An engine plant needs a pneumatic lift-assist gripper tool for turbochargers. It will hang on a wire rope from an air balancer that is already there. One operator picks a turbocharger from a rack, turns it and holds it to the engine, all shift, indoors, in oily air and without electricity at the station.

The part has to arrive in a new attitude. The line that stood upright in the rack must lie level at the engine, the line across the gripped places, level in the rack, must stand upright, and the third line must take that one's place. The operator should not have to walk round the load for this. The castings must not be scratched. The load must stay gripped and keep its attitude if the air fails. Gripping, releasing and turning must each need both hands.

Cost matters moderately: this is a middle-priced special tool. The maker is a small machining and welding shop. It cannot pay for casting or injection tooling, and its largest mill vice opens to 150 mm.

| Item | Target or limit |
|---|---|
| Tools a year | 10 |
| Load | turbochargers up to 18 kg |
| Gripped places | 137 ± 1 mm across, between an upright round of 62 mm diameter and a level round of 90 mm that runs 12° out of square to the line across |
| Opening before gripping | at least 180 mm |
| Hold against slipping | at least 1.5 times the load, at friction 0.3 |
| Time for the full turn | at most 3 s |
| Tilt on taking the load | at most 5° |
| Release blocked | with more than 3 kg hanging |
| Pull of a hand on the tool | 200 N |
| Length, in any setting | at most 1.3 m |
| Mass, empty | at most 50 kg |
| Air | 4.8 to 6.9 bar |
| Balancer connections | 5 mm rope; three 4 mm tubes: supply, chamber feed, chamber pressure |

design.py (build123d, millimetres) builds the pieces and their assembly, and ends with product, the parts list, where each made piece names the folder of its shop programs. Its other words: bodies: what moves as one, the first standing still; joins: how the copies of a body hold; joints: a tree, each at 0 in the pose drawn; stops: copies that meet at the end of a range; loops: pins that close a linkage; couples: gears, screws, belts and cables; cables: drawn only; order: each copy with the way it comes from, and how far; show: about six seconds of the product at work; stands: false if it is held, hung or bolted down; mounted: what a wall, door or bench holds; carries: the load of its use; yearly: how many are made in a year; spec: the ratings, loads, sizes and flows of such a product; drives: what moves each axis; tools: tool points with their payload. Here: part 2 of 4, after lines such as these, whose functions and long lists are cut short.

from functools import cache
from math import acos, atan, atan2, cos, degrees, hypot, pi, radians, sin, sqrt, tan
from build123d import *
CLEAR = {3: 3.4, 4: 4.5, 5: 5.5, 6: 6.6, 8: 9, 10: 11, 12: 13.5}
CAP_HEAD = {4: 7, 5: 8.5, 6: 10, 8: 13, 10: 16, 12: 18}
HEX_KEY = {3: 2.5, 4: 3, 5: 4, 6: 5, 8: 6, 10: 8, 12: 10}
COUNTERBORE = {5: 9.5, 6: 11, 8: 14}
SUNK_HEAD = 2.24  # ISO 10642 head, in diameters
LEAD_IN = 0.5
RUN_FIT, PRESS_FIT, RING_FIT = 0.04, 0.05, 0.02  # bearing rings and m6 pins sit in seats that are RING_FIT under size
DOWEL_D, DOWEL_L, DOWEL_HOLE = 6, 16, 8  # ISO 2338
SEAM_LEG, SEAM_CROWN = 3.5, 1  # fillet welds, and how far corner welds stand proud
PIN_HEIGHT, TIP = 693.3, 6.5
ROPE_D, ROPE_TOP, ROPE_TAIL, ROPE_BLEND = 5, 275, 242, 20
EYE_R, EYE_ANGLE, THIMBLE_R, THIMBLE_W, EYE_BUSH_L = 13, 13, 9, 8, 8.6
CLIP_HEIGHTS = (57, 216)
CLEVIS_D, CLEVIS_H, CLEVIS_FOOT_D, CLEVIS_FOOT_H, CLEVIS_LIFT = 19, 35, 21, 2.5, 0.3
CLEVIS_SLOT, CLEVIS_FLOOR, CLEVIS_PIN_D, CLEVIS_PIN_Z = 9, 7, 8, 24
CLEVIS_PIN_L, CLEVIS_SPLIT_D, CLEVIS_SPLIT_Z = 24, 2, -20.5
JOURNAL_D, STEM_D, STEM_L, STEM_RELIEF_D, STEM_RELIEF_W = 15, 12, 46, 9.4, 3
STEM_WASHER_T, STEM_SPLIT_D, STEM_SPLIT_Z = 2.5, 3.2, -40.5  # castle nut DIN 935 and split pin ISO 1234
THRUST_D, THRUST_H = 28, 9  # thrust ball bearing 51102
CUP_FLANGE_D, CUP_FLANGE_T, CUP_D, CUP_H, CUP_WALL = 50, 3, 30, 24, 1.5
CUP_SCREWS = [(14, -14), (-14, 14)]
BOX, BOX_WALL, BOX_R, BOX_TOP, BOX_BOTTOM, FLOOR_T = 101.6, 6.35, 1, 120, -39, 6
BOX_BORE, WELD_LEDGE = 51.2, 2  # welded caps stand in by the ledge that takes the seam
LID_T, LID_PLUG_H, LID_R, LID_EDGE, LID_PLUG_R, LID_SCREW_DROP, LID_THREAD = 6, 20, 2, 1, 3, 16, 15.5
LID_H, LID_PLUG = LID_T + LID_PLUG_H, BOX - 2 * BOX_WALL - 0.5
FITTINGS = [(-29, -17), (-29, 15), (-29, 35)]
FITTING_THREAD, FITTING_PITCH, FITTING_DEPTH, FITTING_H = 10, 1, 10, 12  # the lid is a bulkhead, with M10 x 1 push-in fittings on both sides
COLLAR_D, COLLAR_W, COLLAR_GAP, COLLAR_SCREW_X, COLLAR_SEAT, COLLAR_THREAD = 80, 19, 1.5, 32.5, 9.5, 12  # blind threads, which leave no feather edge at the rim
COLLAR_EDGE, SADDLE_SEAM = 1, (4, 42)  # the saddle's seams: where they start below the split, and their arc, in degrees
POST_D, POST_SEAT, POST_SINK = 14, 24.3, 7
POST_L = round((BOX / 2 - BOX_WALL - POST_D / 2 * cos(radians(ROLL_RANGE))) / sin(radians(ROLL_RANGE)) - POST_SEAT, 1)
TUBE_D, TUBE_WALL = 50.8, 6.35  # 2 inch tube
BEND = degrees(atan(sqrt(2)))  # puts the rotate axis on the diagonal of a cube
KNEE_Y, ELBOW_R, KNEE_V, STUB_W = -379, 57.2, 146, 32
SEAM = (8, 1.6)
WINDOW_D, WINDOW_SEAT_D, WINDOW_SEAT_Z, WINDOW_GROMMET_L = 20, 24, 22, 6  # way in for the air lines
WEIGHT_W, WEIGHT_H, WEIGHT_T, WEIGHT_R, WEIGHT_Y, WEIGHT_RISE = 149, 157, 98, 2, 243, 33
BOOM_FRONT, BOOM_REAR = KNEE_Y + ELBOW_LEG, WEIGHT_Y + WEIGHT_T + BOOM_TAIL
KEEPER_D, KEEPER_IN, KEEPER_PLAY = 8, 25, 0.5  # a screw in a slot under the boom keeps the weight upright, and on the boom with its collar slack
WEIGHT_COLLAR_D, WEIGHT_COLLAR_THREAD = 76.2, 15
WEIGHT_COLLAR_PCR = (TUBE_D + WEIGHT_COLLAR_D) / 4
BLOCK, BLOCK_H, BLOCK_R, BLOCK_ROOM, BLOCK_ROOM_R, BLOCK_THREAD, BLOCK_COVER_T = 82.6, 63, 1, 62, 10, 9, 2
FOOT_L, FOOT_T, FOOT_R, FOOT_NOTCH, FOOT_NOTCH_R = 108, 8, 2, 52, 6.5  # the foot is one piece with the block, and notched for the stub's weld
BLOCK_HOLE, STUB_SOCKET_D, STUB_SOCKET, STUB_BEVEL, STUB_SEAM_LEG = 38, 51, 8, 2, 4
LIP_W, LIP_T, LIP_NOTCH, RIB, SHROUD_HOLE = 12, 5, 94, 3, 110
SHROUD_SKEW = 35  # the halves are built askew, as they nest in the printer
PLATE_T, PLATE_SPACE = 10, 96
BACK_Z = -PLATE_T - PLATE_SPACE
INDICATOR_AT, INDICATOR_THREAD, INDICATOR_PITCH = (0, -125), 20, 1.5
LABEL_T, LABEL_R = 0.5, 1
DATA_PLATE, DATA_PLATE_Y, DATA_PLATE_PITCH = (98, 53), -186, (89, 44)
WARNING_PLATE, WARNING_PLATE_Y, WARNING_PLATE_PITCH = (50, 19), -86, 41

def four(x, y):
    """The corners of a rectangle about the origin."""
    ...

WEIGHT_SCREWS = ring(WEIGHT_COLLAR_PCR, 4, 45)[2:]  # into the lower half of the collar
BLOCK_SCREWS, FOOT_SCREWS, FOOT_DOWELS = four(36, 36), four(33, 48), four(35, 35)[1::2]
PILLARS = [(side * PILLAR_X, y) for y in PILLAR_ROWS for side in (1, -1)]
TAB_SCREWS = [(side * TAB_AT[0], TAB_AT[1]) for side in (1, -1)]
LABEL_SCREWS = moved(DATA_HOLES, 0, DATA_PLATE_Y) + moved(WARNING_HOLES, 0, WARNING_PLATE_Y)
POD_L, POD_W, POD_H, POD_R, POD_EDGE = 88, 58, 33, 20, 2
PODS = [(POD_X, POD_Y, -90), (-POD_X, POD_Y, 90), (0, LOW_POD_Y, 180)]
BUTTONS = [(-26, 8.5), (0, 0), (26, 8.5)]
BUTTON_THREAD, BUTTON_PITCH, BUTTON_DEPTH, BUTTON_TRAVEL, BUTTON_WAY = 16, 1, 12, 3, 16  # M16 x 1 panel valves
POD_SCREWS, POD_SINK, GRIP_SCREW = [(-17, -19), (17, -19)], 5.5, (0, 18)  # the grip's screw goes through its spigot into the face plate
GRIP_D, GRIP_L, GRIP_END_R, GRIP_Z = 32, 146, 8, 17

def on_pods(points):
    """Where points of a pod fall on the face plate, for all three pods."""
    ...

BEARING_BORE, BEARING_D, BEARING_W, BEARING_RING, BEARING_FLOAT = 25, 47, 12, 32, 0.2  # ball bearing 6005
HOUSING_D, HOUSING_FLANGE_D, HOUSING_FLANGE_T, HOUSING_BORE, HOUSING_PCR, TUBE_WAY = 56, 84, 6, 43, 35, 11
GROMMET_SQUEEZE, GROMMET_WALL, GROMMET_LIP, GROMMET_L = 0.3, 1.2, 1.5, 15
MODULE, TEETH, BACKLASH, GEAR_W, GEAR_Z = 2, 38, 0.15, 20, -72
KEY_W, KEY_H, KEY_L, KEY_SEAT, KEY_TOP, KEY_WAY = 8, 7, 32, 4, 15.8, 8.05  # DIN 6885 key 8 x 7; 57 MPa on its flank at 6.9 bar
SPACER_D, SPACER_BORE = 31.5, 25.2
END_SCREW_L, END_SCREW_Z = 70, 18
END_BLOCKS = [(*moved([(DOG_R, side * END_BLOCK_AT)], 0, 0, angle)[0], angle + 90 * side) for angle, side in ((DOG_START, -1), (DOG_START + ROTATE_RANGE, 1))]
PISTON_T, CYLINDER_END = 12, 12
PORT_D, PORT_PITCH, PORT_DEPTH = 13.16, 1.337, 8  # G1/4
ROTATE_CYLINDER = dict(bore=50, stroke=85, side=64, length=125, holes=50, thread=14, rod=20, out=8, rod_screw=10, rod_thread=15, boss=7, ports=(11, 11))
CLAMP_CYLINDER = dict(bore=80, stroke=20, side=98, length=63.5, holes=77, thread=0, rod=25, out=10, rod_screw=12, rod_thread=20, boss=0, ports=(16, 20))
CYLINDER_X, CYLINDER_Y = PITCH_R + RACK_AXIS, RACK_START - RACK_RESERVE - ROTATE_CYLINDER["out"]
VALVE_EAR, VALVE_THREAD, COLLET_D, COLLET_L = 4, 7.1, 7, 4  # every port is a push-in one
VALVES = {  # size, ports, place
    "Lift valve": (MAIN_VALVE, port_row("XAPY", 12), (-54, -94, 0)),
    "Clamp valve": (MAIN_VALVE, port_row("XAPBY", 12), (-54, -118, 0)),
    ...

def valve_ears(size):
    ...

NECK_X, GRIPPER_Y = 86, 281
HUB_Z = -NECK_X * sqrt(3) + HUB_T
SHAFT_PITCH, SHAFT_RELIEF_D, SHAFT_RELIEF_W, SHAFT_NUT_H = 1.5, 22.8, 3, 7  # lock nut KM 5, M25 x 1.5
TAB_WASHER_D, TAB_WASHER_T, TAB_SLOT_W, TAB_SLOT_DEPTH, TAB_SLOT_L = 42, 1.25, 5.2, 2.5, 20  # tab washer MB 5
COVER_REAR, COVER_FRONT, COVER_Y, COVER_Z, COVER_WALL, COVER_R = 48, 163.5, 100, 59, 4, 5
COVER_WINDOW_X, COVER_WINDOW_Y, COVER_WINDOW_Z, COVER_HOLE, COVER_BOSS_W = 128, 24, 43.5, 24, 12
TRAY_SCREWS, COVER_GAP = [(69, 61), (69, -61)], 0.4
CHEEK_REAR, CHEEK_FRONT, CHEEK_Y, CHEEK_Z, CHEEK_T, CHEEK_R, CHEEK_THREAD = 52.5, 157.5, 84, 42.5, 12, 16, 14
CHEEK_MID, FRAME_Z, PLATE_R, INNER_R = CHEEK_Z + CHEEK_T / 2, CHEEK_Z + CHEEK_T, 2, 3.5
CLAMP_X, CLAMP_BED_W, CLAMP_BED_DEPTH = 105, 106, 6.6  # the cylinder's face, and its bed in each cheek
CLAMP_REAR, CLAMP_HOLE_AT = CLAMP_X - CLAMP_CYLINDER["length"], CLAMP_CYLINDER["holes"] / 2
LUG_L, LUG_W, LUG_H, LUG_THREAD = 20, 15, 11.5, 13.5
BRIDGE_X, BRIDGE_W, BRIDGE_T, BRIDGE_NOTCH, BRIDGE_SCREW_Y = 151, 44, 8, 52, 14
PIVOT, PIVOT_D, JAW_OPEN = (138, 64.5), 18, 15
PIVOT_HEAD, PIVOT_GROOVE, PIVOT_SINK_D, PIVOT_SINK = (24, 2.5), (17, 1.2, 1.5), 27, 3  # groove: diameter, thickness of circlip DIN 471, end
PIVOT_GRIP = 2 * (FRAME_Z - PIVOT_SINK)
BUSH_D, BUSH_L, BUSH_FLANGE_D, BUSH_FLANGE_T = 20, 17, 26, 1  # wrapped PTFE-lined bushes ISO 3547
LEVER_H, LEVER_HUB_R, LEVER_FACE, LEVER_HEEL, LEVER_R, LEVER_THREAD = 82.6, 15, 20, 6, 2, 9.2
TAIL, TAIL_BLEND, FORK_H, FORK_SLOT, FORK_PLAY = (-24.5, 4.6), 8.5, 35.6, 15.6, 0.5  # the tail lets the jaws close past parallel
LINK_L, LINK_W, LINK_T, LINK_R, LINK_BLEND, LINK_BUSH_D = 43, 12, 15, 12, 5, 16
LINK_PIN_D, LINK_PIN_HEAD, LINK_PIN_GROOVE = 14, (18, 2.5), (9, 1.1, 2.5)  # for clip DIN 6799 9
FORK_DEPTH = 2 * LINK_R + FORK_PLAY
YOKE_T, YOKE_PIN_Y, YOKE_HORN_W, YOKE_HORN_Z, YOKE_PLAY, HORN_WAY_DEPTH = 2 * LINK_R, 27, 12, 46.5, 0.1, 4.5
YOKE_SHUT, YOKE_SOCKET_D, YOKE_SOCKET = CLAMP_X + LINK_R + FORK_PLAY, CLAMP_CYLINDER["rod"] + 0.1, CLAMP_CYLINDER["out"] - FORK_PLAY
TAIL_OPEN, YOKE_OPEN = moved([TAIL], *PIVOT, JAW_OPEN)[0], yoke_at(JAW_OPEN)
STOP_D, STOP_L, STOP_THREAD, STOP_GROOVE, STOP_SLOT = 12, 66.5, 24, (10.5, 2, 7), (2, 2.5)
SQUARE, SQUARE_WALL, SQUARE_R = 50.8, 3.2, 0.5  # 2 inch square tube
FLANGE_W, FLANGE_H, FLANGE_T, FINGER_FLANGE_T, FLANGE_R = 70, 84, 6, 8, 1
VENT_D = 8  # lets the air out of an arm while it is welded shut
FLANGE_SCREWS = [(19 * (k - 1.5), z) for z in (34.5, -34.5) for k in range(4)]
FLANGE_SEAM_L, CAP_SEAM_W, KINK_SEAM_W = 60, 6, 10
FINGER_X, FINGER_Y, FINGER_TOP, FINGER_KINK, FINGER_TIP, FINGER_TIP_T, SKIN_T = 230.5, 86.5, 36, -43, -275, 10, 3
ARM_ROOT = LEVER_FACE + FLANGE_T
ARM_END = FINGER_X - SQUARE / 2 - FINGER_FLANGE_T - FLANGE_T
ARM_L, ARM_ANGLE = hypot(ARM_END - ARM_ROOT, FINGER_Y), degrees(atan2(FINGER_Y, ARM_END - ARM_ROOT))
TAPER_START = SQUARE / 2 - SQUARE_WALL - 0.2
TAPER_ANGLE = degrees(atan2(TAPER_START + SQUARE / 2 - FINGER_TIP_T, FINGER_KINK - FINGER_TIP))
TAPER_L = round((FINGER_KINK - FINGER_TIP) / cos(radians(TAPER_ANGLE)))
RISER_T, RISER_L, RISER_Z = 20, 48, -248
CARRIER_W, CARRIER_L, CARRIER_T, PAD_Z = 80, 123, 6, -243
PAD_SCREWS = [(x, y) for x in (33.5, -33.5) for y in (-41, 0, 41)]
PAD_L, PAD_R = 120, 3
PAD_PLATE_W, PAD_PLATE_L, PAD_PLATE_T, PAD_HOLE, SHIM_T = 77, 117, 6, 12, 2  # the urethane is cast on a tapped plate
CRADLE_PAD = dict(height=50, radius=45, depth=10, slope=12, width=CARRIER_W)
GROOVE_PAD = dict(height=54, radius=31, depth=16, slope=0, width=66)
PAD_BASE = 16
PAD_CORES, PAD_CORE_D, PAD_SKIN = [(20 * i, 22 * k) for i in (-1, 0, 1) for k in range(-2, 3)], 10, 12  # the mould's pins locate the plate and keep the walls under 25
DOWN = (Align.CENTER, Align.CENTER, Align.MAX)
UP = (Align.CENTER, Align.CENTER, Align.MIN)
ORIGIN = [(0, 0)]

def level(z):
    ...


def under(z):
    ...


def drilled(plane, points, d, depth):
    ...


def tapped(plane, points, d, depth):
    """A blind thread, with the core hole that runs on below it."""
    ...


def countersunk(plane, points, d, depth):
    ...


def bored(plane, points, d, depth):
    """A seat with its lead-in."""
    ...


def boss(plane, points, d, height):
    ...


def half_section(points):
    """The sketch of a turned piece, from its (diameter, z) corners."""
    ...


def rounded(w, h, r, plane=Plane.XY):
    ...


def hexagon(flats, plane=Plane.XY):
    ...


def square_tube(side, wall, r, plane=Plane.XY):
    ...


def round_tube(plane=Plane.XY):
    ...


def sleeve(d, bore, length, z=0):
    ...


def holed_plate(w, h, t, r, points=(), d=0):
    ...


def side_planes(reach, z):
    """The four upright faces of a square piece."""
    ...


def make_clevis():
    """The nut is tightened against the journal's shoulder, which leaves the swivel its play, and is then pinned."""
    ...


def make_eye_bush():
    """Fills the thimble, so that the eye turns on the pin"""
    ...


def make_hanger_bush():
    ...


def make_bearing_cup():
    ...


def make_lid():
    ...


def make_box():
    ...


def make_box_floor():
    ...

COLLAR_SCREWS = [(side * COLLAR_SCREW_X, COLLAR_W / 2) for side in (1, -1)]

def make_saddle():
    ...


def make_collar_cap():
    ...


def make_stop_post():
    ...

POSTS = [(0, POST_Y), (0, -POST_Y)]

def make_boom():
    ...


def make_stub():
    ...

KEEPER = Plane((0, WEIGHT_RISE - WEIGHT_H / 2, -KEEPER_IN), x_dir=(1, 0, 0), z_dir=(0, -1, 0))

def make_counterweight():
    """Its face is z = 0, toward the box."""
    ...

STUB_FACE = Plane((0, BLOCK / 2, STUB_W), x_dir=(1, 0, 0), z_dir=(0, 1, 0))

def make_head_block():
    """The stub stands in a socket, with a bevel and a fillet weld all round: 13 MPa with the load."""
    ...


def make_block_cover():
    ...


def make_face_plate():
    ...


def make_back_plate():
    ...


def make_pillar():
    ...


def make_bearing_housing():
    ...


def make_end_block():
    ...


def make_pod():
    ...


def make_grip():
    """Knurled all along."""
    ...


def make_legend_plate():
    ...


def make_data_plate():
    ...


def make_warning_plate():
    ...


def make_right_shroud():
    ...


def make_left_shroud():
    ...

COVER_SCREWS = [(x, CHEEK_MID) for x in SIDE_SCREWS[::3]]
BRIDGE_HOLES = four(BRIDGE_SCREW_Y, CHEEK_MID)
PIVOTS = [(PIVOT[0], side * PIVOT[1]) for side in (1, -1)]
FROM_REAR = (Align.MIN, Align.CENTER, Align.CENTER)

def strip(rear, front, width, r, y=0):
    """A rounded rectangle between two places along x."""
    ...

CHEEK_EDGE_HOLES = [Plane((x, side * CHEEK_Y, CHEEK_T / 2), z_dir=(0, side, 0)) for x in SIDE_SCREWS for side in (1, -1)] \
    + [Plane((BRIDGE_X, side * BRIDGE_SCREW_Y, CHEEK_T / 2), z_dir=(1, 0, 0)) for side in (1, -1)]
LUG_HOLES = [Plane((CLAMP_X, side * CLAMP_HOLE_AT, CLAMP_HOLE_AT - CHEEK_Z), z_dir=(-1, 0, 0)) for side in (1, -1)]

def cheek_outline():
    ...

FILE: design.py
def cylinder_bed():
    return strip(CHEEK_REAR - 2 * INNER_R, CLAMP_X, CLAMP_BED_W, INNER_R)


def horn_way():
    """The greased way for a horn of the yoke."""
    return strip(CLAMP_X - 2 * INNER_R, CHEEK_FRONT, YOKE_HORN_W + YOKE_PLAY, INNER_R)


def make_cheek():
    """Its inner face is z = 0; the same piece, turned over, is the lower cheek."""
    with BuildPart() as piece:
        extrude(cheek_outline(), CHEEK_T)
        with Locations(*[(CLAMP_X, side * CLAMP_HOLE_AT, -LUG_H / 2) for side in (1, -1)]):
            Box(LUG_L, LUG_W, LUG_H, align=FROM_REAR)
        extrude(cylinder_bed(), CLAMP_BED_DEPTH, mode=Mode.SUBTRACT)
        extrude(horn_way(), HORN_WAY_DEPTH, mode=Mode.SUBTRACT)
        drilled(level(CHEEK_T), PIVOTS, PIVOT_SINK_D, PIVOT_SINK)
        bored(level(CHEEK_T - PIVOT_SINK), PIVOTS, PIVOT_D, CHEEK_T)
        bored(under(0), PIVOTS, PIVOT_D, LEAD_IN)
        drilled(level(CHEEK_T), TRAY_SCREWS, 5, CHEEK_T)
        for face in CHEEK_EDGE_HOLES:
            tapped(face, ORIGIN, 5, CHEEK_THREAD)
        for face in LUG_HOLES:
            tapped(face, ORIGIN, 8, LUG_THREAD)
    return piece.part


def make_bridge():
    with BuildPart() as piece:
        extrude(rounded(BRIDGE_W, 2 * FRAME_Z, PLATE_R), BRIDGE_T)
        drilled(level(BRIDGE_T), ORIGIN, STOP_D, BRIDGE_T)
        countersunk(level(BRIDGE_T), BRIDGE_HOLES, 5, BRIDGE_T)
    return piece.part


def make_stop_rod():
    groove_d, groove_w, groove_in = STOP_GROOVE
    groove = STOP_L - groove_in
    with BuildPart() as piece:
        revolve(half_section([(0, 0), (STOP_D - 2.4, 0), (STOP_D, 1.2), (STOP_D, groove), (groove_d, groove), (groove_d, groove + groove_w), (STOP_D, groove + groove_w),
                              (STOP_D, STOP_L - LEAD_IN), (STOP_D - 1, STOP_L), (0, STOP_L)]), Axis.Z)
        with Locations((0, 0, STOP_L)):
            Box(2 * STOP_D, *STOP_SLOT, align=DOWN, mode=Mode.SUBTRACT)
    return piece.part


YOKE_PINS = [(0, side * YOKE_PIN_Y) for side in (1, -1)]


def yoke_outline():
    with BuildSketch(mode=Mode.PRIVATE) as sketch:
        SlotCenterToCenter(2 * YOKE_PIN_Y, YOKE_T, rotation=90)
    return sketch.sketch


def make_yoke():
    """Turned over, the load lies on one jaw and pushes the yoke aside with 2.2 kN: the horns carry this into the cheeks, past the piston rod."""
    with BuildPart() as piece:
        extrude(yoke_outline(), FORK_H / 2, both=True)
        Box(YOKE_T, YOKE_HORN_W, 2 * YOKE_HORN_Z)
        with Locations(*[(0, side * (YOKE_PIN_Y + LINK_R), 0) for side in (1, -1)]):
            Box(YOKE_T, 2 * FORK_DEPTH, FORK_SLOT, mode=Mode.SUBTRACT)
        bored(level(FORK_H / 2), YOKE_PINS, LINK_PIN_D, FORK_H)
        drilled(Plane.YZ.offset(YOKE_SOCKET - YOKE_T / 2), ORIGIN, YOKE_SOCKET_D, YOKE_SOCKET)
        countersunk(Plane.YZ.offset(YOKE_T / 2), ORIGIN, 12, YOKE_T)
    return piece.part


LINK_EYES = [(0, 0), (LINK_L, 0)]


def make_link():
    """Waisted, to pass the cylinder's face."""
    with BuildPart() as piece:
        with BuildSketch() as outline:
            Rectangle(LINK_L, LINK_W, align=(Align.MIN, Align.CENTER))
            with Locations(*LINK_EYES):
                Circle(LINK_R)
            fillet(outline.vertices().sort_by_distance((LINK_L / 2, 0, 0))[:4], LINK_BLEND)
        extrude(amount=LINK_T)
        bored(level(LINK_T), LINK_EYES, LINK_BUSH_D, LINK_T)
    return piece.part


def headed_pin(bore, grip, head, groove):
    """A pin that slips into a bore, with the groove for its clip; the head bears on z = 0."""
    d, (head_d, head_t), (groove_d, clip, end) = bore - RUN_FIT, head, groove
    near, far = -grip - 0.1, -grip - 0.2 - clip
    with BuildPart() as piece:
        revolve(half_section([(0, far - end), (d - 1, far - end), (d, far - end + LEAD_IN), (d, far), (groove_d, far), (groove_d, near), (d, near),
                              (d, 0), (head_d, 0), (head_d, head_t - LEAD_IN), (head_d - 1, head_t), (0, head_t)]), Axis.Z)
    return piece.part


def make_link_pin():
    """It bends with 120 MPa on the work, and with 200 MPa at the end of the stroke."""
    return headed_pin(LINK_PIN_D, FORK_H, LINK_PIN_HEAD, LINK_PIN_GROOVE)


def make_pivot_pin():
    return headed_pin(PIVOT_D, PIVOT_GRIP, PIVOT_HEAD, PIVOT_GROOVE)


def belted(circles):
    """The outline of a belt drawn anticlockwise round circles (x, y, r)."""
    ends = []
    for (x0, y0, r0), (x1, y1, r1) in zip(circles, circles[1:] + circles[:1]):
        out = atan2(y1 - y0, x1 - x0) - acos((r0 - r1) / hypot(x1 - x0, y1 - y0))
        ends.append([(x + r * cos(out), y + r * sin(out)) for x, y, r in ((x0, y0, r0), (x1, y1, r1))])
    with BuildSketch(mode=Mode.PRIVATE) as sketch:
        with BuildLine():
            for k, (start, end) in enumerate(ends):
                run = Line(start, end)
                TangentArc(end, ends[(k + 1) % len(ends)][0], tangent=run % 1)
        make_face()
    return sketch.sketch


def hub_outline():
    front, heel, side = LEVER_FACE - LEVER_R, LEVER_HEEL + LEVER_R, FLANGE_W / 2 - LEVER_R
    return belted([(heel, -side, LEVER_R), (front, -side, LEVER_R), (front, side, LEVER_R), (heel, side, LEVER_R), (0, 0, LEVER_HUB_R)])


def tail_outline():
    with BuildSketch(mode=Mode.PRIVATE) as sketch:
        add([hub_outline(), belted([(0, 0, LEVER_HUB_R), (*TAIL, LINK_R)])])
        fillet(sketch.vertices().sort_by_distance((0, 0, 0))[:2], TAIL_BLEND)
    return sketch.sketch


def make_jaw_lever():
    with BuildPart() as piece:
        extrude(hub_outline(), LEVER_H / 2, both=True)
        extrude(tail_outline(), FORK_H / 2, both=True)
        with Locations((TAIL[0] - LINK_R, 0, 0)):
            Box(FORK_DEPTH, FLANGE_W, FORK_SLOT, align=FROM_REAR, mode=Mode.SUBTRACT)
        bored(level(LEVER_H / 2), ORIGIN, BUSH_D, LEVER_H)
        bored(under(-LEVER_H / 2), ORIGIN, BUSH_D, LEAD_IN)
        bored(level(FORK_H / 2), [TAIL], LINK_PIN_D, FORK_H)
        tapped(Plane.YZ.offset(LEVER_FACE), FLANGE_SCREWS, 5, LEVER_THREAD)
    return piece.part


COVER_L, COVER_INNER_Z = COVER_FRONT - COVER_REAR, COVER_Z - COVER_WALL


def cover_shell():
    with BuildPart(mode=Mode.PRIVATE) as shell:
        with Locations((COVER_REAR, 0, 0)):
            Box(COVER_L, 2 * COVER_Y, 2 * COVER_Z, align=FROM_REAR)
        fillet(shell.edges().filter_by_position(Axis.X, COVER_REAR + 1, COVER_FRONT), COVER_R)
        with Locations((COVER_REAR + COVER_WALL, 0, 0)):
            Box(COVER_L - 2 * COVER_WALL, 2 * (COVER_Y - COVER_WALL), 2 * COVER_INNER_Z, align=FROM_REAR, mode=Mode.SUBTRACT)
        with Locations((COVER_REAR, 0, 0)):
            Box(COVER_WALL, CLAMP_CYLINDER["side"] + 1, CLAMP_CYLINDER["side"] + 1, align=FROM_REAR, mode=Mode.SUBTRACT)  # the cylinder's end stands out behind
        with Locations(*[(COVER_WINDOW_X, s * (COVER_WINDOW_Y + COVER_Y / 2), 0) for s in (1, -1)]):
            Box(COVER_L, COVER_Y, 2 * COVER_WINDOW_Z, align=FROM_REAR, mode=Mode.SUBTRACT)  # windows for the jaws
        with Locations((COVER_REAR + COVER_WALL, -COVER_Y, 0)):
            Box(COVER_WINDOW_X - COVER_REAR - COVER_WALL, 2 * COVER_WALL, 2 * COVER_INNER_Z, align=FROM_REAR, mode=Mode.SUBTRACT)  # open toward the neck
    return shell.part


def make_gripper_cover():
    """It lifts off with the jaws in place."""
    with BuildPart() as piece:
        add(cover_shell())
        split(bisect_by=level(COVER_GAP - COVER_WINDOW_Z), keep=Keep.TOP)
        with BuildSketch(Plane.YZ.offset(COVER_FRONT)):
            with Locations((0, -COVER_Z / 2)):
                SlotCenterToCenter(COVER_Z, COVER_HOLE, rotation=90)
        extrude(amount=-COVER_WALL, mode=Mode.SUBTRACT)
        with Locations(*[(x, CHEEK_Y, COVER_INNER_Z) for x, _ in COVER_SCREWS]):
            Box(COVER_BOSS_W, COVER_Y - COVER_WALL - CHEEK_Y, COVER_INNER_Z - CHEEK_Z + 1, align=(Align.CENTER, Align.MIN, Align.MAX))  # screw bosses
        drilled(Plane.XZ.offset(-CHEEK_Y), COVER_SCREWS, CLEAR[5], COVER_Y - CHEEK_Y)
    return piece.part


def make_gripper_tray():
    """Closes the cover from below"""
    with BuildPart() as piece:
        add(cover_shell())
        boss(level(-COVER_INNER_Z), TRAY_SCREWS, COVER_BOSS_W, COVER_INNER_Z - FRAME_Z)
        split(bisect_by=level(-COVER_WINDOW_Z - COVER_GAP), keep=Keep.BOTTOM)
        drilled(under(-COVER_Z), TRAY_SCREWS, CLEAR[5], COVER_Z)
    return piece.part


# ---- Jaws
def make_arm():
    with BuildPart() as piece:
        extrude(square_tube(SQUARE, SQUARE_WALL, SQUARE_R, Plane.YZ.offset(-SQUARE)), ARM_L + 2 * SQUARE)
        mitre = Plane((0, 0, 0), z_dir=(cos(radians(ARM_ANGLE)), -sin(radians(ARM_ANGLE)), 0))
        split(bisect_by=mitre, keep=Keep.TOP)
        split(bisect_by=mitre.offset(ARM_END - ARM_ROOT), keep=Keep.BOTTOM)
    return piece.part


def make_arm_flange():
    with BuildPart() as piece:
        add(holed_plate(FLANGE_W, FLANGE_H, FLANGE_T, FLANGE_R, FLANGE_SCREWS, CLEAR[5]))
        drilled(level(FLANGE_T), ORIGIN, VENT_D, FLANGE_T)
    return piece.part


def make_finger_flange():
    """Its face z = 0 is the free one."""
    return holed_plate(FLANGE_W, FLANGE_H, FINGER_FLANGE_T, FLANGE_R, FLANGE_SCREWS, 5)


TAPER = Location((0, TAPER_START, FINGER_KINK), (-90 - TAPER_ANGLE, 0, 0))  # the cut face; its y runs to the tip


def make_finger():
    with BuildPart() as piece:
        extrude(square_tube(SQUARE, SQUARE_WALL, SQUARE_R, level(FINGER_TIP)), FINGER_TOP - FINGER_TIP)
        with Locations(TAPER):
            Box(2 * SQUARE, 2 * TAPER_L, 2 * SQUARE, align=(Align.CENTER, Align.MIN, Align.MIN), mode=Mode.SUBTRACT)
    return piece.part


def make_taper_plate():
    return holed_plate(SQUARE - 2 * WELD_LEDGE, TAPER_L - WELD_LEDGE, SKIN_T, SQUARE_R)


def make_finger_cap():
    return holed_plate(SQUARE - 2 * WELD_LEDGE, SQUARE - 2 * WELD_LEDGE, SKIN_T, PLATE_R)


def make_riser():
    with BuildPart() as piece:
        Box(SQUARE, RISER_L, RISER_T, align=UP)
    return piece.part


def make_pad_carrier():
    return holed_plate(CARRIER_W, CARRIER_L, CARRIER_T, PLATE_R, PAD_SCREWS, CLEAR[5])


def make_pad_shim():
    return holed_plate(CARRIER_W, PAD_L, SHIM_T, PAD_R, PAD_SCREWS, CLEAR[5])


def make_pad_plate():
    with BuildPart() as piece:
        add(holed_plate(PAD_PLATE_W, PAD_PLATE_L, PAD_PLATE_T, PLATE_R, PAD_SCREWS, 5))
        drilled(level(PAD_PLATE_T), PAD_CORES, PAD_CORE_D, PAD_PLATE_T)
    return piece.part


def hollow_axis(pad, across):
    """The axis of a pad's hollow, as the z of a plane."""
    slope = radians(pad["slope"])
    way = (cos(slope), 0, -sin(slope)) if across else (0, 1, 0)
    return Plane((0, 0, pad["height"] - pad["depth"] + pad["radius"] / cos(slope)), z_dir=way)


def urethane_pad(pad, across):
    """Urethane rubber of 85 Shore A, cured on its primed plate."""
    with BuildPart(mode=Mode.PRIVATE) as cores:
        boss(Plane.XY, PAD_CORES, PAD_CORE_D, pad["height"] - PAD_SKIN)
        with Locations(hollow_axis(pad, across)):
            Cylinder(pad["radius"] + PAD_SKIN, 2 * PAD_L, mode=Mode.SUBTRACT)
    with BuildPart() as piece:
        extrude(rounded(CARRIER_W, PAD_L, PAD_R), PAD_BASE)
        extrude(rounded(pad["width"], PAD_L, PAD_R), pad["height"])
        with Locations(hollow_axis(pad, across)):
            Cylinder(pad["radius"], 2 * PAD_L, mode=Mode.SUBTRACT)
        extrude(rounded(PAD_PLATE_W, PAD_PLATE_L, PLATE_R), PAD_PLATE_T, mode=Mode.SUBTRACT)
        drilled(under(0), PAD_SCREWS, 5, PAD_HOLE)  # room for the screws' tips
        add(cores.part, mode=Mode.SUBTRACT)
    return piece.part


def make_cradle_pad():
    return urethane_pad(CRADLE_PAD, True)


def make_groove_pad():
    return urethane_pad(GROOVE_PAD, False)


# ---- Weld seams, as the filler lies
def fillet_section(r, leg, root=0):
    """A crowned fillet between the face z = 0 and a wall at r, with its root in a bevel."""
    with BuildSketch(Plane.XZ, mode=Mode.PRIVATE) as sketch:
        with BuildLine():
            ThreePointArc((r + leg, 0), (r + 0.6 * leg, 0.6 * leg), (r, leg))
            Polyline((r, leg), *[(r, -root)] * (root > 0), (r + root, 0), (r + leg, 0))
        make_face()
    return sketch.sketch


def straight_seam(length):
    with BuildPart() as seam:
        extrude(fillet_section(0, SEAM_LEG), length / 2, both=True)
    return seam.part


def make_stub_seam():
    with BuildPart() as seam:
        revolve(fillet_section(TUBE_D / 2, STUB_SEAM_LEG, STUB_BEVEL), Axis.Z)
    return seam.part


def make_saddle_seam():
    with BuildPart() as seam:
        revolve(fillet_section(COLLAR_D / 2, SEAM_LEG), Axis.Z, SADDLE_SEAM[1])
    return seam.part


def make_floor_seam():
    with BuildPart() as seam:
        extrude(rounded(BOX + 2 * SEAM_CROWN, BOX + 2 * SEAM_CROWN, SEAM_LEG), FLOOR_T)
        fillet([e for f in seam.faces().filter_by(Axis.Z) for e in f.edges()], 1.5 * SEAM_CROWN)
        add(make_box_floor(), mode=Mode.SUBTRACT)
        drilled(Plane.XZ.offset(BOX / 2 + COLLAR_W), [(0, -BOX_BOTTOM)], COLLAR_D, COLLAR_W)
    return seam.part


def arm_seam(run):
    """The upper or the lower run round an arm's end."""
    across, lean = SQUARE / cos(radians(ARM_ANGLE)), SEAM_LEG * tan(radians(ARM_ANGLE))
    with BuildPart() as seam:
        loft([rounded(across + 2 * SEAM_LEG, SQUARE + 2 * SEAM_LEG, SEAM_LEG), rounded(across + 1, SQUARE + 1, 1, Plane((lean, 0, SEAM_LEG)))])
        loft([rounded(across, SQUARE, SQUARE_R), rounded(across, SQUARE, SQUARE_R, Plane((lean, 0, SEAM_LEG)))], mode=Mode.SUBTRACT)
        split(bisect_by=Plane.ZX, keep=run)
    return seam.part


def make_cap_seam():
    with BuildPart() as seam:
        extrude(rounded(SQUARE, SQUARE, 3), SKIN_T + SEAM_CROWN)
        extrude(rounded(SQUARE - 2 * CAP_SEAM_W, SQUARE - 2 * CAP_SEAM_W, 2), SKIN_T + SEAM_CROWN, mode=Mode.SUBTRACT)
        fillet(seam.faces().sort_by(Axis.Z)[-1].edges(), 1.5 * SEAM_CROWN)
        add(make_finger_cap(), mode=Mode.SUBTRACT)
    return seam.part


def make_kink_seam():
    """Across the finger, where the taper plate starts."""
    step, half = (SQUARE / 2 - TAPER_START) / cos(radians(TAPER_ANGLE)), KINK_SEAM_W / 2
    start, end = (-half, step - half * tan(radians(TAPER_ANGLE))), (half, SKIN_T)
    with BuildPart() as seam:
        with BuildSketch(Plane.YZ):
            with BuildLine():
                ThreePointArc(start, (0, step + SEAM_CROWN), end)
                Polyline(end, (WELD_LEDGE, SKIN_T), (WELD_LEDGE, 0), (0, 0), (0, step), start)
            make_face()
        extrude(amount=SQUARE / 2, both=True)
    return seam.part


# ---- Bought parts
@cache
def cap_screw(d, length):
    with BuildPart() as piece:
        revolve(half_section([(0, -length), (d - 1, -length), (d, 0.5 - length), (d, 0), (CAP_HEAD[d], 0), (CAP_HEAD[d], 0.9 * d), (CAP_HEAD[d] - 0.2 * d, d), (0, d)]), Axis.Z)
        extrude(hexagon(HEX_KEY[d], level(d)), -0.55 * d, mode=Mode.SUBTRACT)
    return piece.part


@cache
def sunk_screw(d, length):
    head = SUNK_HEAD * d
    with BuildPart() as piece:
        revolve(half_section([(0, -length), (d - 1.6, -length), (d, 0.8 - length), (d, (d - head) / 2), (head, 0), (0, 0)]), Axis.Z)
        extrude(hexagon(0.6 * d), -0.44 * d, mode=Mode.SUBTRACT)
    return piece.part


@cache
def button_screw(d, length):
    with BuildPart() as piece:
        revolve(half_section([(0, -length), (d, -length), (d, 0), (1.9 * d, 0), (1.9 * d, 0.08 * d), (1.7 * d, 0.23 * d), (1.3 * d, 0.42 * d), (0.8 * d, 0.55 * d), (0, 0.55 * d)]), Axis.Z)
        extrude(hexagon(0.6 * d, level(0.55 * d)), -0.35 * d, mode=Mode.SUBTRACT)
    return piece.part


def hex_screw(d, flats, head, length):
    with BuildPart() as piece:
        extrude(hexagon(flats), head)
        boss(under(0), ORIGIN, d, length)
    return piece.part


def nut(d, flats, height):
    with BuildPart() as piece:
        extrude(hexagon(flats), height)
        drilled(under(0), ORIGIN, d, height)
    return piece.part


def dowel(d, length):
    with BuildPart() as piece:
        Cylinder(d / 2, length, align=UP)
        chamfer(piece.edges().filter_by(GeomType.CIRCLE), d / 10)
    return piece.part


def grommet(hole, length=GROMMET_L):
    """A rubber sleeve with one lip, which bears on z = 0."""
    d, bore, lip = hole + GROMMET_SQUEEZE, hole - 2 * GROMMET_WALL, hole + 2 * GROMMET_LIP
    with BuildPart() as piece:
        revolve(half_section([(bore, -length), (d, -length), (d, 0), (lip, 0), (lip, GROMMET_LIP), (bore, GROMMET_LIP)]), Axis.Z)
    return piece.part


def make_tube_cap():
    """A ribbed plug for the boom's end"""
    rib, stem = TUBE_D - 2 * TUBE_WALL + 0.08, TUBE_D - 2 * TUBE_WALL - 3
    ribs = [corner for z in (-3, -8, -13) for corner in ((stem, z), (rib, z), (rib, z - 2), (stem, z - 3))]
    with BuildPart() as piece:
        revolve(half_section([(0, 3), (TUBE_D - 3, 3), (TUBE_D - 1, 2), (TUBE_D - 1, 0), (stem, 0), *ribs, (stem - 4, -16), (stem - 4, 0), (0, 0)]), Axis.Z)
    return piece.part


def set_screw(d, length):
    with BuildPart() as piece:
        Cylinder(d / 2, length, align=DOWN)
        extrude(hexagon(d / 2), -0.4 * d, mode=Mode.SUBTRACT)
    return piece.part


def make_e_clip():
    d, t, _ = LINK_PIN_GROOVE
    with BuildPart() as piece:
        with BuildSketch():
            Circle(18.5 / 2)
            Circle(d / 2, mode=Mode.SUBTRACT)
            Rectangle(2 * d, 0.88 * d, align=(Align.MIN, Align.CENTER), mode=Mode.SUBTRACT)
        extrude(amount=t)
    return piece.part


def make_circlip():
    d, t, _ = PIVOT_GROOVE
    with BuildPart() as piece:
        with BuildSketch():
            Circle(d / 2 + 2.2)
            with Locations(*[(d / 2 + 1.7, y) for y in (2.6, -2.6)]):
                Circle(2)
                Circle(0.8, mode=Mode.SUBTRACT)
            Circle(d / 2, mode=Mode.SUBTRACT)
            Rectangle(d, 1, align=(Align.MIN, Align.CENTER), mode=Mode.SUBTRACT)
        extrude(amount=t)
    return piece.part


def split_pin(hole, grip):
    """It lies along z, with its eye above and its legs spread below."""
    d = hole - 0.2
    with BuildPart() as piece:
        Cylinder(d / 2, grip + d)
        with Locations(Location((0, 0, grip / 2 + 0.85 * d), (90, 0, 0))):
            Torus(0.55 * d, 0.25 * d)
        with Locations((0, 0, -grip / 2 - 0.1)):
            Box(2.2 * d, 0.9 * d, d / 2, align=DOWN)
    return piece.part


def make_castle_nut():
    flats, body, height, crown, slot = 18, 10, 15, 16, 3.5
    with BuildPart() as piece:
        extrude(hexagon(flats), body)
        boss(Plane.XY, ORIGIN, crown, height)
        drilled(level(height), ORIGIN, STEM_D, height)
        with Locations((0, 0, height)), PolarLocations(0, 3, angular_range=180):
            Box(flats, slot, height - body, align=DOWN, mode=Mode.SUBTRACT)
    return piece.part


def make_pivot_bush():
    d = BUSH_D + RUN_FIT
    with BuildPart() as piece:
        revolve(half_section([(PIVOT_D, BUSH_FLANGE_T - BUSH_L), (d, BUSH_FLANGE_T - BUSH_L), (d, 0), (BUSH_FLANGE_D, 0), (BUSH_FLANGE_D, BUSH_FLANGE_T),
                              (PIVOT_D + 1, BUSH_FLANGE_T), (PIVOT_D, BUSH_FLANGE_T - LEAD_IN)]), Axis.Z)
    return piece.part


LEG_Y = ROPE_D / 2 + 0.05


def eye_point(y):
    """Where the eye's straight flank passes y, in the rope's plane."""
    a = radians(EYE_ANGLE)
    return y, EYE_R * sin(a) + (EYE_R * cos(a) - y) / tan(a)


def eye_path(y):
    """The rope's centre line round the eye, from y on one flank to y on the other."""
    (y0, z0), (y1, z1) = eye_point(EYE_R * cos(radians(EYE_ANGLE))), eye_point(y)
    Line((-y1, z1), (-y0, z0))
    ThreePointArc((-y0, z0), (0, -EYE_R), (y0, z0))
    Line((y0, z0), (y1, z1))


def make_rope():
    a = radians(EYE_ANGLE)
    y, z = eye_point(LEG_Y + ROPE_BLEND * (1 - cos(a)))
    neck = z + ROPE_BLEND * sin(a)
    with BuildPart() as piece:
        with BuildLine(Plane.YZ):
            eye_path(y)
            for side, top in ((-1, ROPE_TOP), (1, ROPE_TAIL)):
                TangentArc((side * y, z), (side * LEG_Y, neck), tangent=(-side * sin(a), cos(a)))
                Line((side * LEG_Y, neck), (side * LEG_Y, top))
        with BuildSketch(level(ROPE_TOP)):
            with Locations((0, -LEG_Y)):
                Circle(ROPE_D / 2)
        sweep()
    return piece.part


def make_thimble():
    deep = EYE_R - THIMBLE_R
    y, z = eye_point(deep + 0.1)
    a = radians(EYE_ANGLE)
    with BuildPart() as piece:
        with BuildLine(Plane.YZ):
            eye_path(y)
        with BuildSketch(Plane((0, -y, z), x_dir=(1, 0, 0), z_dir=(0, -sin(a), -cos(a)))):
            with Locations((0, 0.5)):
                Rectangle(THIMBLE_W, deep + 0.5, align=(Align.CENTER, Align.MAX))
            Circle(ROPE_D / 2 + 0.02, mode=Mode.SUBTRACT)
            Rectangle(ROPE_D + 0.04, 1, align=(Align.CENTER, Align.MIN), mode=Mode.SUBTRACT)
        sweep()
    return piece.part


def make_rope_clip():
    """U-bolt, saddle and two nuts."""
    x, seat, stud = ROPE_D, -LEG_Y - ROPE_D / 2, -25
    with BuildPart() as piece:
        with BuildLine():
            Line((-x, stud), (-x, LEG_Y))
            ThreePointArc((-x, LEG_Y), (0, LEG_Y + x), (x, LEG_Y))
            Line((x, LEG_Y), (x, stud))
        with BuildSketch(Plane.XZ.offset(-stud)):
            with Locations((x, 0)):
                Circle(ROPE_D / 2)
        sweep()
        extrude(rounded(25, 13, 5, Plane.XZ.offset(-seat)), 8)
        for side in (1, -1):
            extrude(hexagon(8, Plane((side * x, seat - 8, 0), x_dir=(0, 0, 1), z_dir=(0, -1, 0))), 4.7)
        with Locations(*[(u, seat, z) for u, z in four(5.2, 4.7)]):
            Box(4, 6, 3, align=(Align.CENTER, Align.MIN, Align.CENTER))
    return piece.part


def make_clevis_pin():
    with BuildPart() as piece:
        revolve(half_section([(0, -CLEVIS_PIN_L), (CLEVIS_PIN_D - 2, -CLEVIS_PIN_L), (CLEVIS_PIN_D, 1 - CLEVIS_PIN_L), (CLEVIS_PIN_D, 0), (11, 0), (11, 1.5), (10, 2), (0, 2)]), Axis.Z)
        drilled(Plane.XZ.offset(CLEVIS_PIN_D), [(0, CLEVIS_SPLIT_Z)], CLEVIS_SPLIT_D, 2 * CLEVIS_PIN_D)
    return piece.part

def push_in_fitting(washer):
    with BuildPart() as piece:
        revolve(half_section([(0, -8), (FITTING_THREAD, -8), (FITTING_THREAD, 0), (washer, 0), (washer, 1.5), (9, 1.5), (9, FITTING_H - 1), (10, FITTING_H - 1), (10, FITTING_H), (0, FITTING_H)]), Axis.Z)
        extrude(hexagon(13, level(1.5)), 6)
        drilled(level(FITTING_H), ORIGIN, 4.2, FITTING_H + 8)
    return piece.part


def make_elbow():
    """It starts along -y and bends toward -z."""
    hinge, (seam_w, seam_h) = Axis((0, 0, -ELBOW_R), (1, 0, 0)), SEAM
    with BuildSketch(mode=Mode.PRIVATE) as bead:
        with BuildLine():
            r = TUBE_D / 2 + 0.02
            ThreePointArc((r - 2, -0.7 * seam_w), (r + seam_h, 0), (r, seam_w / 2))
            Polyline((r, seam_w / 2), (r, 0), (r - 2, 0), (r - 2, -0.7 * seam_w))
        make_face()
    with BuildPart() as piece:
        revolve(round_tube(Plane.XZ), hinge, BEND)
        seam = revolve(bead.sketch, Axis.Y, mode=Mode.PRIVATE).rotate(Axis.Y, 90)
        add([seam, seam.rotate(Axis.Z, 180).rotate(hinge, BEND)])
    return piece.part


def make_weight_collar():
    with BuildPart() as piece:
        add(sleeve(WEIGHT_COLLAR_D, TUBE_D, COLLAR_W))
        chamfer(piece.edges().filter_by(GeomType.CIRCLE).group_by(SortBy.RADIUS)[-1], 1)
        Box(2 * WEIGHT_COLLAR_D, COLLAR_GAP, 4 * COLLAR_W, mode=Mode.SUBTRACT)
        drilled(under(0), [(x, -y) for x, y in WEIGHT_SCREWS], 6, WEIGHT_COLLAR_THREAD)
        screws = [(side * WEIGHT_COLLAR_PCR, COLLAR_W / 2) for side in (1, -1)]
        drilled(Plane.XZ.offset(-COLLAR_SEAT), screws, COUNTERBORE[6], COLLAR_D)
        with Locations(*[Location((x, COLLAR_SEAT, z), (-90, 0, 0)) for x, z in screws]):
            add(cap_screw(6, 16))
    return piece.part


def make_shaft_nut():
    with BuildPart() as piece:
        revolve(half_section([(BEARING_BORE, 0), (BEARING_RING - 0.2, 0), (38, 1.8), (38, SHAFT_NUT_H), (BEARING_BORE, SHAFT_NUT_H)]), Axis.Z)
        with PolarLocations(19, 4):
            Box(4, 5, 3 * SHAFT_NUT_H, mode=Mode.SUBTRACT)
    return piece.part


def make_tab_washer():
    """Its inner tab lies in the shaft's slot, and one outer tab is bent into a slot of the nut."""
    t, flat, rise = TAB_WASHER_T, BEARING_RING - 0.2, 2.2
    with BuildPart() as piece:
        revolve(half_section([(SPACER_BORE, 0), (flat, 0), (TAB_WASHER_D, rise), (TAB_WASHER_D, rise + t), (flat, t), (SPACER_BORE, t)]), Axis.Z)
        with PolarLocations(TAB_WASHER_D / 2, 13, 180 / 13):
            Box(8, 4.5, 4 * t + 2 * rise, mode=Mode.SUBTRACT)
        with Locations((BEARING_BORE / 2, 0, 0)):
            Box(4, 5, t, align=UP)
        with Locations((18, 0, t)):
            Box(t, 4.5, 5, align=UP)
    return piece.part


def make_key():
    with BuildPart() as piece:
        with BuildSketch(Plane.YZ):
            SlotOverall(KEY_L, KEY_W, rotation=90)
        extrude(amount=KEY_H)
    return piece.part


def cylinder_ports(size):
    """The mouths of the front and rear ports, on the -x side."""
    front, rear = size["ports"]
    return [Plane((-size["side"] / 2 - size["boss"], 0, z), x_dir=(0, 1, 0), z_dir=(-1, 0, 0)) for z in (-front, rear - size["length"])]


def air_cylinder(size):
    """A compact cylinder, tapped or drilled through for M8 screws; its rod leaves the face z = 0."""
    side, length, holes = size["side"], size["length"], four(size["holes"] / 2, size["holes"] / 2)
    with BuildPart() as piece:
        extrude(rounded(side, side, 5), -length)
        if size["boss"]:
            with Locations((-side / 2, 0, 0)):
                Box(2 * size["boss"], 22, length, align=DOWN)
        with Locations(*four(9, side / 2)):
            Box(4, 6, length, align=DOWN, mode=Mode.SUBTRACT)
        drilled(Plane.XY, ORIGIN, size["rod"] + 0.1, CYLINDER_END)
        drilled(level(-CYLINDER_END), ORIGIN, size["bore"], size["stroke"] + PISTON_T)
        if size["thread"]:
            drilled(Plane.XY, holes, 8, size["thread"])
            drilled(under(-length), holes, 8, size["thread"])
        else:
            drilled(Plane.XY, holes, CLEAR[8], length)
        for port in cylinder_ports(size):
            drilled(port, ORIGIN, PORT_D, PORT_DEPTH)
    return piece.part


def air_piston(size):
    """Piston and rod, as they stand with the piston at its rear end."""
    face, rod, out = -CYLINDER_END - size["stroke"], size["rod"], size["out"]
    with BuildPart() as piece:
        revolve(half_section([(0, face - PISTON_T), (size["bore"] - 0.1, face - PISTON_T), (size["bore"] - 0.1, face), (rod, face), (rod, out), (0, out)]), Axis.Z)
        drilled(level(out), ORIGIN, size["rod_screw"], size["rod_thread"])
    return piece.part


PORT_VALVE_H, PORT_VALVE_PORTS = 14, [(0, -3.8), (0, 3.8)]


def port_valve():
    """A valve that screws into a G1/4 port, with two push-in ports on its end."""
    with BuildPart() as piece:
        boss(level(1 - PORT_DEPTH), ORIGIN, PORT_D, PORT_DEPTH - 1)
        extrude(hexagon(17), 6)
        boss(level(6), ORIGIN, 15, PORT_VALVE_H - 6)
        boss(level(PORT_VALVE_H), PORT_VALVE_PORTS, COLLET_D, COLLET_L)
    return piece.part


def air_valve(name):
    """It hangs under z = 0."""
    (length, width, height), ports, _ = VALVES[name]
    with BuildPart() as piece:
        extrude(rounded(length, width, 2), -height)
        boss(level(-height - COLLET_L), list(ports.values()), COLLET_D, COLLET_L)
        drilled(Plane.XY, valve_ears(VALVES[name][0]), CLEAR[4], height)
    return piece.part


BUTTON_BODY_L, BUTTON_PORTS, BUTTON_FLOOR = 45, [(-3.6, 0), (3.6, 0)], 6  # the ports stand clear behind the face plate


def make_button_valve():
    with BuildPart() as piece:
        revolve(half_section([(0, -BUTTON_BODY_L), (14.5, -BUTTON_BODY_L), (14.5, -10), (BUTTON_THREAD, -10), (BUTTON_THREAD, 0), (24, 0), (23.5, 13), (21.5, 14.5), (18, 14.5),
                              (18, BUTTON_FLOOR), (6.1, BUTTON_FLOOR), (6.1, -4), (9, -4), (9, -6 - BUTTON_TRAVEL - 1), (0, -6 - BUTTON_TRAVEL - 1)]), Axis.Z)
        boss(under(-BUTTON_BODY_L), BUTTON_PORTS, COLLET_D, COLLET_L)
    return piece.part


def make_button():
    cap = BUTTON_FLOOR + BUTTON_TRAVEL
    with BuildPart() as piece:
        revolve(half_section([(0, -6), (8.9, -6), (8.9, -4), (6, -4), (6, cap), (17.4, cap), (17.4, 16.5), (0, 16.5)]), Axis.Z)
        fillet(piece.faces().sort_by(Axis.Z)[-1].edges(), 1.5)
    return piece.part


INDICATOR_L = 16


def make_indicator():
    with BuildPart() as piece:
        revolve(half_section([(0, -INDICATOR_L), (14, -INDICATOR_L), (14, -PLATE_T), (INDICATOR_THREAD, -PLATE_T), (INDICATOR_THREAD, 0), (28, 0), (27, 1.5), (20, 1.5), (20, 5), (18, 6), (14, 6), (14, 2), (0, 2)]), Axis.Z)
        boss(under(-INDICATOR_L), ORIGIN, COLLET_D, COLLET_L)
    return piece.part


def make_indicator_lens():
    with BuildPart() as piece:
        boss(level(2), ORIGIN, 14, 13)
        fillet(piece.faces().sort_by(Axis.Z)[-1].edges(), 6)
    return piece.part


# ---- Frames
def frame(origin, x, z):
    return Location(Plane(origin, x_dir=x, z_dir=z))


def at(place, points, z=0):
    return [place * Pos(x, y, z) for x, y in points]


FLIP = Rot(180, 0, 0)
ROPE = Pos(0, 0, PIN_HEIGHT)
LID = ROPE * Rot(TIP, 0, 0) * Pos(0, 0, -CLEVIS_PIN_Z)
BOOM = LID * Pos(0, 0, -BOX_TOP)
CLEVIS_PIN = LID * frame((CLEVIS_D / 2, 0, CLEVIS_PIN_Z), (0, 1, 0), (1, 0, 0))
COLLAR = BOOM * Pos(0, -BOX / 2, 0) * Rot(90, 0, 0)
STEM_NUT = LID * Pos(0, 0, -LID_H - STEM_WASHER_T) * FLIP
WEIGHT = BOOM * Pos(0, WEIGHT_Y, 0) * Rot(90, 0, 0)
HEAD = BOOM * Pos(0, KNEE_Y, 0) * Rot(BEND, 0, 0) * Pos(0, -KNEE_V, -STUB_W)
POD = [HEAD * Pos(x, y, 0) * Rot(0, 0, angle) for x, y, angle in PODS]
BUTTON = [place for pod in POD for place in at(pod, BUTTONS, POD_H + LABEL_T)]
BACK = HEAD * Pos(0, 0, BACK_Z)
VALVE = {name: HEAD * Pos(x, y, -PLATE_T) * Rot(0, 0, angle) for name, (_, _, (x, y, angle)) in VALVES.items()}
END = [BACK * Pos(x, y, 0) * Rot(0, 0, angle) for x, y, angle in END_BLOCKS]
HOUSINGS = [HEAD * Pos(0, 0, -PLATE_T) * FLIP, BACK]
ROTATE = HEAD * frame((CYLINDER_X, CYLINDER_Y, GEAR_Z), (1, 0, 0), (0, 1, 0))
SHAFT = HEAD * Pos(0, 0, HUB_Z)
GRIPPER = HEAD * Rot(-BEND, 0, 0) * Rot(0, 0, 45) * Pos(0, GRIPPER_Y, -NECK_X)
NECK = GRIPPER * frame((NECK_X, NECK_X - GRIPPER_Y, 0), (1, 0, -1), (0, 1, 0))
ALONG_X, ALONG_Y = frame((0, 0, 0), (0, 1, 0), (1, 0, 0)), Rot(90, 0, 0)  # z turned to +x, and to -y
SIDE = GRIPPER * Pos(0, -CHEEK_Y, 0) * ALONG_Y
CLAMP = GRIPPER * Pos(CLAMP_X, 0, 0) * ALONG_X
CLAMP_PORTS = [CLAMP * Location(port) for port in cylinder_ports(CLAMP_CYLINDER)]
ROTATE_PORTS = [ROTATE * Location(port) for port in cylinder_ports(ROTATE_CYLINDER)]
YOKE = GRIPPER * Pos(YOKE_OPEN, 0, 0)
SIDES = (1, -1)  # the far jaw, the near jaw
JAW = [GRIPPER * Pos(PIVOT[0], s * PIVOT[1], 0) * Rot(0, 0, s * JAW_OPEN) for s in SIDES]
LEVER = [JAW[0], JAW[1] * FLIP]
LINK = [YOKE * Pos(0, s * YOKE_PIN_Y, 0) * Rot(0, 0, degrees(atan2(s * (TAIL_OPEN[1] - YOKE_PIN_Y), TAIL_OPEN[0] - YOKE_OPEN))) for s in SIDES]
LINK_PINS = [place * Pos(0, 0, FORK_H / 2) for jaw, s in zip(JAW, SIDES) for place in (YOKE * Pos(0, s * YOKE_PIN_Y, 0) * Rot(0, 0, 180), jaw * Pos(TAIL[0], s * TAIL[1], 0))]
ROOT_FLANGE = [lever * Pos(LEVER_FACE, 0, 0) * ALONG_X for lever in LEVER]
END_FLANGE = [lever * Pos(ARM_END, FINGER_Y, 0) * ALONG_X for lever in LEVER]
ARM_ENDS = [p for root, end in zip(ROOT_FLANGE, END_FLANGE) for p in (root * Pos(0, 0, FLANGE_T), end * Rot(0, 180, 0))]
FINGER = [jaw * Pos(FINGER_X, s * FINGER_Y, 0) * Rot(0, 0, 90 - 90 * s) for jaw, s in zip(JAW, SIDES)]
CARRIER = [finger * Pos(0, -SQUARE / 2 - rise, PAD_Z) * ALONG_Y for finger, rise in zip(FINGER, (0, RISER_T))]
PAD = [carrier * Pos(0, 0, CARRIER_T + SHIM_T) * Rot(0, 0, turn) for carrier, turn in zip(CARRIER, (0, 180))]
FLANKS = [Rot(0, 0, turn) * Pos(SQUARE / 2, 0, 0) for turn in (0, 180)]  # the two sides of a finger

if __name__ == "__main__":
    e_clip, circlip, housing, pillar, pod, grip = make_e_clip(), make_circlip(), make_bearing_housing(), make_pillar(), make_pod(), make_grip()
    post, rope_clip, fitting, inner_fitting = make_stop_post(), make_rope_clip(), push_in_fitting(17), push_in_fitting(13)
    legend, button_valve, button, shuttle, holding_valve = make_legend_plate(), make_button_valve(), make_button(), air_valve("Up shuttle"), port_valve()
    inner_ring, outer_ring = sleeve(BEARING_RING, BEARING_BORE, BEARING_W), sleeve(BEARING_D, BEARING_RING + 0.2, BEARING_W)
    end_block, end_screw, end_nut = make_end_block(), hex_screw(8, 13, 5.3, END_SCREW_L), nut(8, 13, 4)
    cheek, lever, bush, link, link_pin, pivot_pin = make_cheek(), make_jaw_lever(), make_pivot_bush(), make_link(), make_link_pin(), make_pivot_pin()
    arm, arm_flange, finger_flange, finger = make_arm(), make_arm_flange(), make_finger_flange(), make_finger()
    finger_cap, taper_plate, carrier, shim, pad_plate = make_finger_cap(), make_taper_plate(), make_pad_carrier(), make_pad_shim(), make_pad_plate()
    cup_nut, shroud_washer, head_grommet = nut(5, 8, 4.7), sleeve(16, 8.4, 1.6), grommet(TUBE_WAY)
    small_dowel, link_bush = dowel(DOWEL_D, DOWEL_L), sleeve(LINK_BUSH_D + RUN_FIT, LINK_PIN_D, LINK_T)
    saddle_seam, upper_seam, lower_seam, cap_seam, kink_seam = make_saddle_seam(), arm_seam(Keep.TOP), arm_seam(Keep.BOTTOM), make_cap_seam(), make_kink_seam()
    flange_seam, carrier_seam = straight_seam(FLANGE_SEAM_L), straight_seam(RISER_L)
    assembly = Compound(children=[
        ROPE * make_rope(),  # Rope-1
        ROPE * make_thimble(),  # Thimble-1
        ROPE * ALONG_X * make_eye_bush(),  # Eye bush-1
        *[ROPE * Pos(0, 0, z) * rope_clip for z in CLIP_HEIGHTS],  # Rope clip
        LID * make_clevis(),  # Clevis-1
        CLEVIS_PIN * make_clevis_pin(),  # Clevis pin-1
        CLEVIS_PIN * Pos(0, 0, CLEVIS_SPLIT_Z) * Rot(-90, 0, 0) * split_pin(CLEVIS_SPLIT_D, CLEVIS_PIN_D),  # Clevis split pin-1
        LID * make_hanger_bush(),  # Hanger bush-1
        LID * Pos(0, 0, THRUST_H / 2 - LID_H) * sleeve(THRUST_D, JOURNAL_D + 1, THRUST_H / 2),  # Thrust race-1
        LID * Pos(0, 0, -LID_H) * sleeve(THRUST_D, JOURNAL_D, THRUST_H / 2),  # Thrust washer-1
        LID * Pos(0, 0, -LID_H - STEM_WASHER_T) * sleeve(24, 13, STEM_WASHER_T),  # Hanger washer-1
        STEM_NUT * make_castle_nut(),  # Hanger nut-1
        LID * Pos(0, 0, STEM_SPLIT_Z) * ALONG_X * split_pin(STEM_SPLIT_D, 16),  # Hanger split pin-1
        LID * Pos(0, 0, -LID_H) * make_bearing_cup(),  # Bearing cup-1
        *[p * FLIP * cap_screw(5, 40) for p in at(LID, CUP_SCREWS, -LID_H - CUP_FLANGE_T)],  # Cup screw
        *[p * cup_nut for p in at(LID, CUP_SCREWS)],  # Cup nut
        LID * make_lid(),  # Lid-1
        *[p * fitting for p in at(LID, FITTINGS)],  # Lid fitting
        *[p * FLIP * inner_fitting for p in at(LID, FITTINGS, -LID_H)],  # Inner fitting
        *[LID * Location(face) * cap_screw(8, 20) for face in side_planes(BOX / 2, -LID_SCREW_DROP)],  # Lid screw
        BOOM * make_box(),  # Box-1
        BOOM * Pos(0, 0, BOX_BOTTOM) * make_box_floor(),  # Box floor-1
        COLLAR * Rot(0, 0, 180) * make_saddle(),  # Saddle-1
        BOOM * Pos(0, 0, BOX_BOTTOM) * make_floor_seam(),  # Floor seam-1
        *[COLLAR * Rot(0, 0, turn) * saddle_seam for turn in (180 + SADDLE_SEAM[0], -sum(SADDLE_SEAM))],  # Saddle seam
        COLLAR * make_collar_cap(),  # Collar cap-1
        *[COLLAR * Location((x, COLLAR_SEAT, z), (-90, 0, 0)) * cap_screw(8, 20) for x, z in COLLAR_SCREWS],  # Collar screw
        BOOM * make_boom(),  # Boom-1
        BOOM * Pos(0, 0, WINDOW_SEAT_Z) * grommet(WINDOW_D, WINDOW_GROMMET_L),  # Boom grommet-1
        BOOM * Pos(0, BOOM_REAR, 0) * Rot(-90, 0, 0) * make_tube_cap(),  # Boom cap-1
        *[p * post for p in at(BOOM, POSTS, POST_SEAT)],  # Stop post
        *[p * cap_screw(5, 30) for p in at(BOOM, POSTS, POST_SEAT + POST_L - POST_SINK)],  # Post screw
        WEIGHT * make_counterweight(),  # Counterweight-1
        *[p * FLIP * cap_screw(6, 110) for p in at(WEIGHT, WEIGHT_SCREWS, -WEIGHT_T)],  # Weight screw
        WEIGHT * Location(KEEPER) * cap_screw(KEEPER_D, 25),  # Keeper screw-1
        WEIGHT * make_weight_collar(),  # Weight collar-1
        BOOM * Pos(0, BOOM_FRONT, 0) * make_elbow(),  # Elbow-1
        HEAD * Location(STUB_FACE) * Pos(0, 0, -STUB_SOCKET) * make_stub(),  # Stub-1
        HEAD * make_head_block(),  # Head block-1
        HEAD * Location(STUB_FACE) * make_stub_seam(),  # Stub seam-1
        *[p * small_dowel for p in at(HEAD, FOOT_DOWELS, -DOWEL_HOLE)],  # Foot dowel
        *[p * cap_screw(6, 18) for p in at(HEAD, FOOT_SCREWS, FOOT_T)],  # Foot screw
        HEAD * Pos(0, 0, BLOCK_H) * make_block_cover(),  # Block cover-1
        *[p * cap_screw(4, 10) for p in at(HEAD, BLOCK_SCREWS, BLOCK_H + BLOCK_COVER_T)],  # Block screw
        HEAD * make_face_plate(),  # Face plate-1
        HEAD * Pos(0, DATA_PLATE_Y, 0) * make_data_plate(),  # Data plate-1
        HEAD * Pos(0, WARNING_PLATE_Y, 0) * make_warning_plate(),  # Warning plate-1
        *[p * button_screw(3, 6) for p in at(HEAD, LABEL_SCREWS, LABEL_T)],  # Label screw
        HEAD * Pos(*INDICATOR_AT) * make_indicator(),  # Indicator-1
        HEAD * Pos(*INDICATOR_AT) * make_indicator_lens(),  # Indicator lens-1
        *[p * pod for p in POD],  # Pod
        *[p * Pos(0, POD_W / 2, GRIP_Z) * Rot(-90, 0, 0) * grip for p in POD],  # Grip
        *[p * cap_screw(5, 35) for p in at(HEAD, on_pods(POD_SCREWS), POD_H - POD_SINK)],  # Pod screw
        *[p * Pos(*GRIP_SCREW, POD_H) * sunk_screw(5, 40) for p in POD],  # Grip screw
        *[p * Pos(0, 0, -LABEL_T) * legend for p in BUTTON],  # Legend plate
        *[p * button_valve for p in BUTTON],  # Button valve
        *[p * button for p in BUTTON],  # Button
        HEAD * Rot(0, 0, -SHROUD_SKEW) * make_right_shroud(),  # Right shroud-1
        HEAD * Rot(0, 0, SHROUD_SKEW) * make_left_shroud(),  # Left shroud-1
        *[p * shroud_washer for p in at(HEAD, TAB_SCREWS, LIP_T)],  # Shroud washer
        *[p * cap_screw(8, 16) for p in at(HEAD, TAB_SCREWS, LIP_T + 1.6)],  # Shroud screw
        BACK * make_back_plate(),  # Back plate-1
        *[p * pillar for p in at(BACK, PILLARS)],  # Pillar
        *[p * sunk_screw(8, 25) for p in at(HEAD, PILLARS)],  # Face screw
        *[p * FLIP * sunk_screw(8, 25) for p in at(BACK, PILLARS, -PLATE_T)],  # Back screw
        *[p * housing for p in HOUSINGS],  # Bearing housing
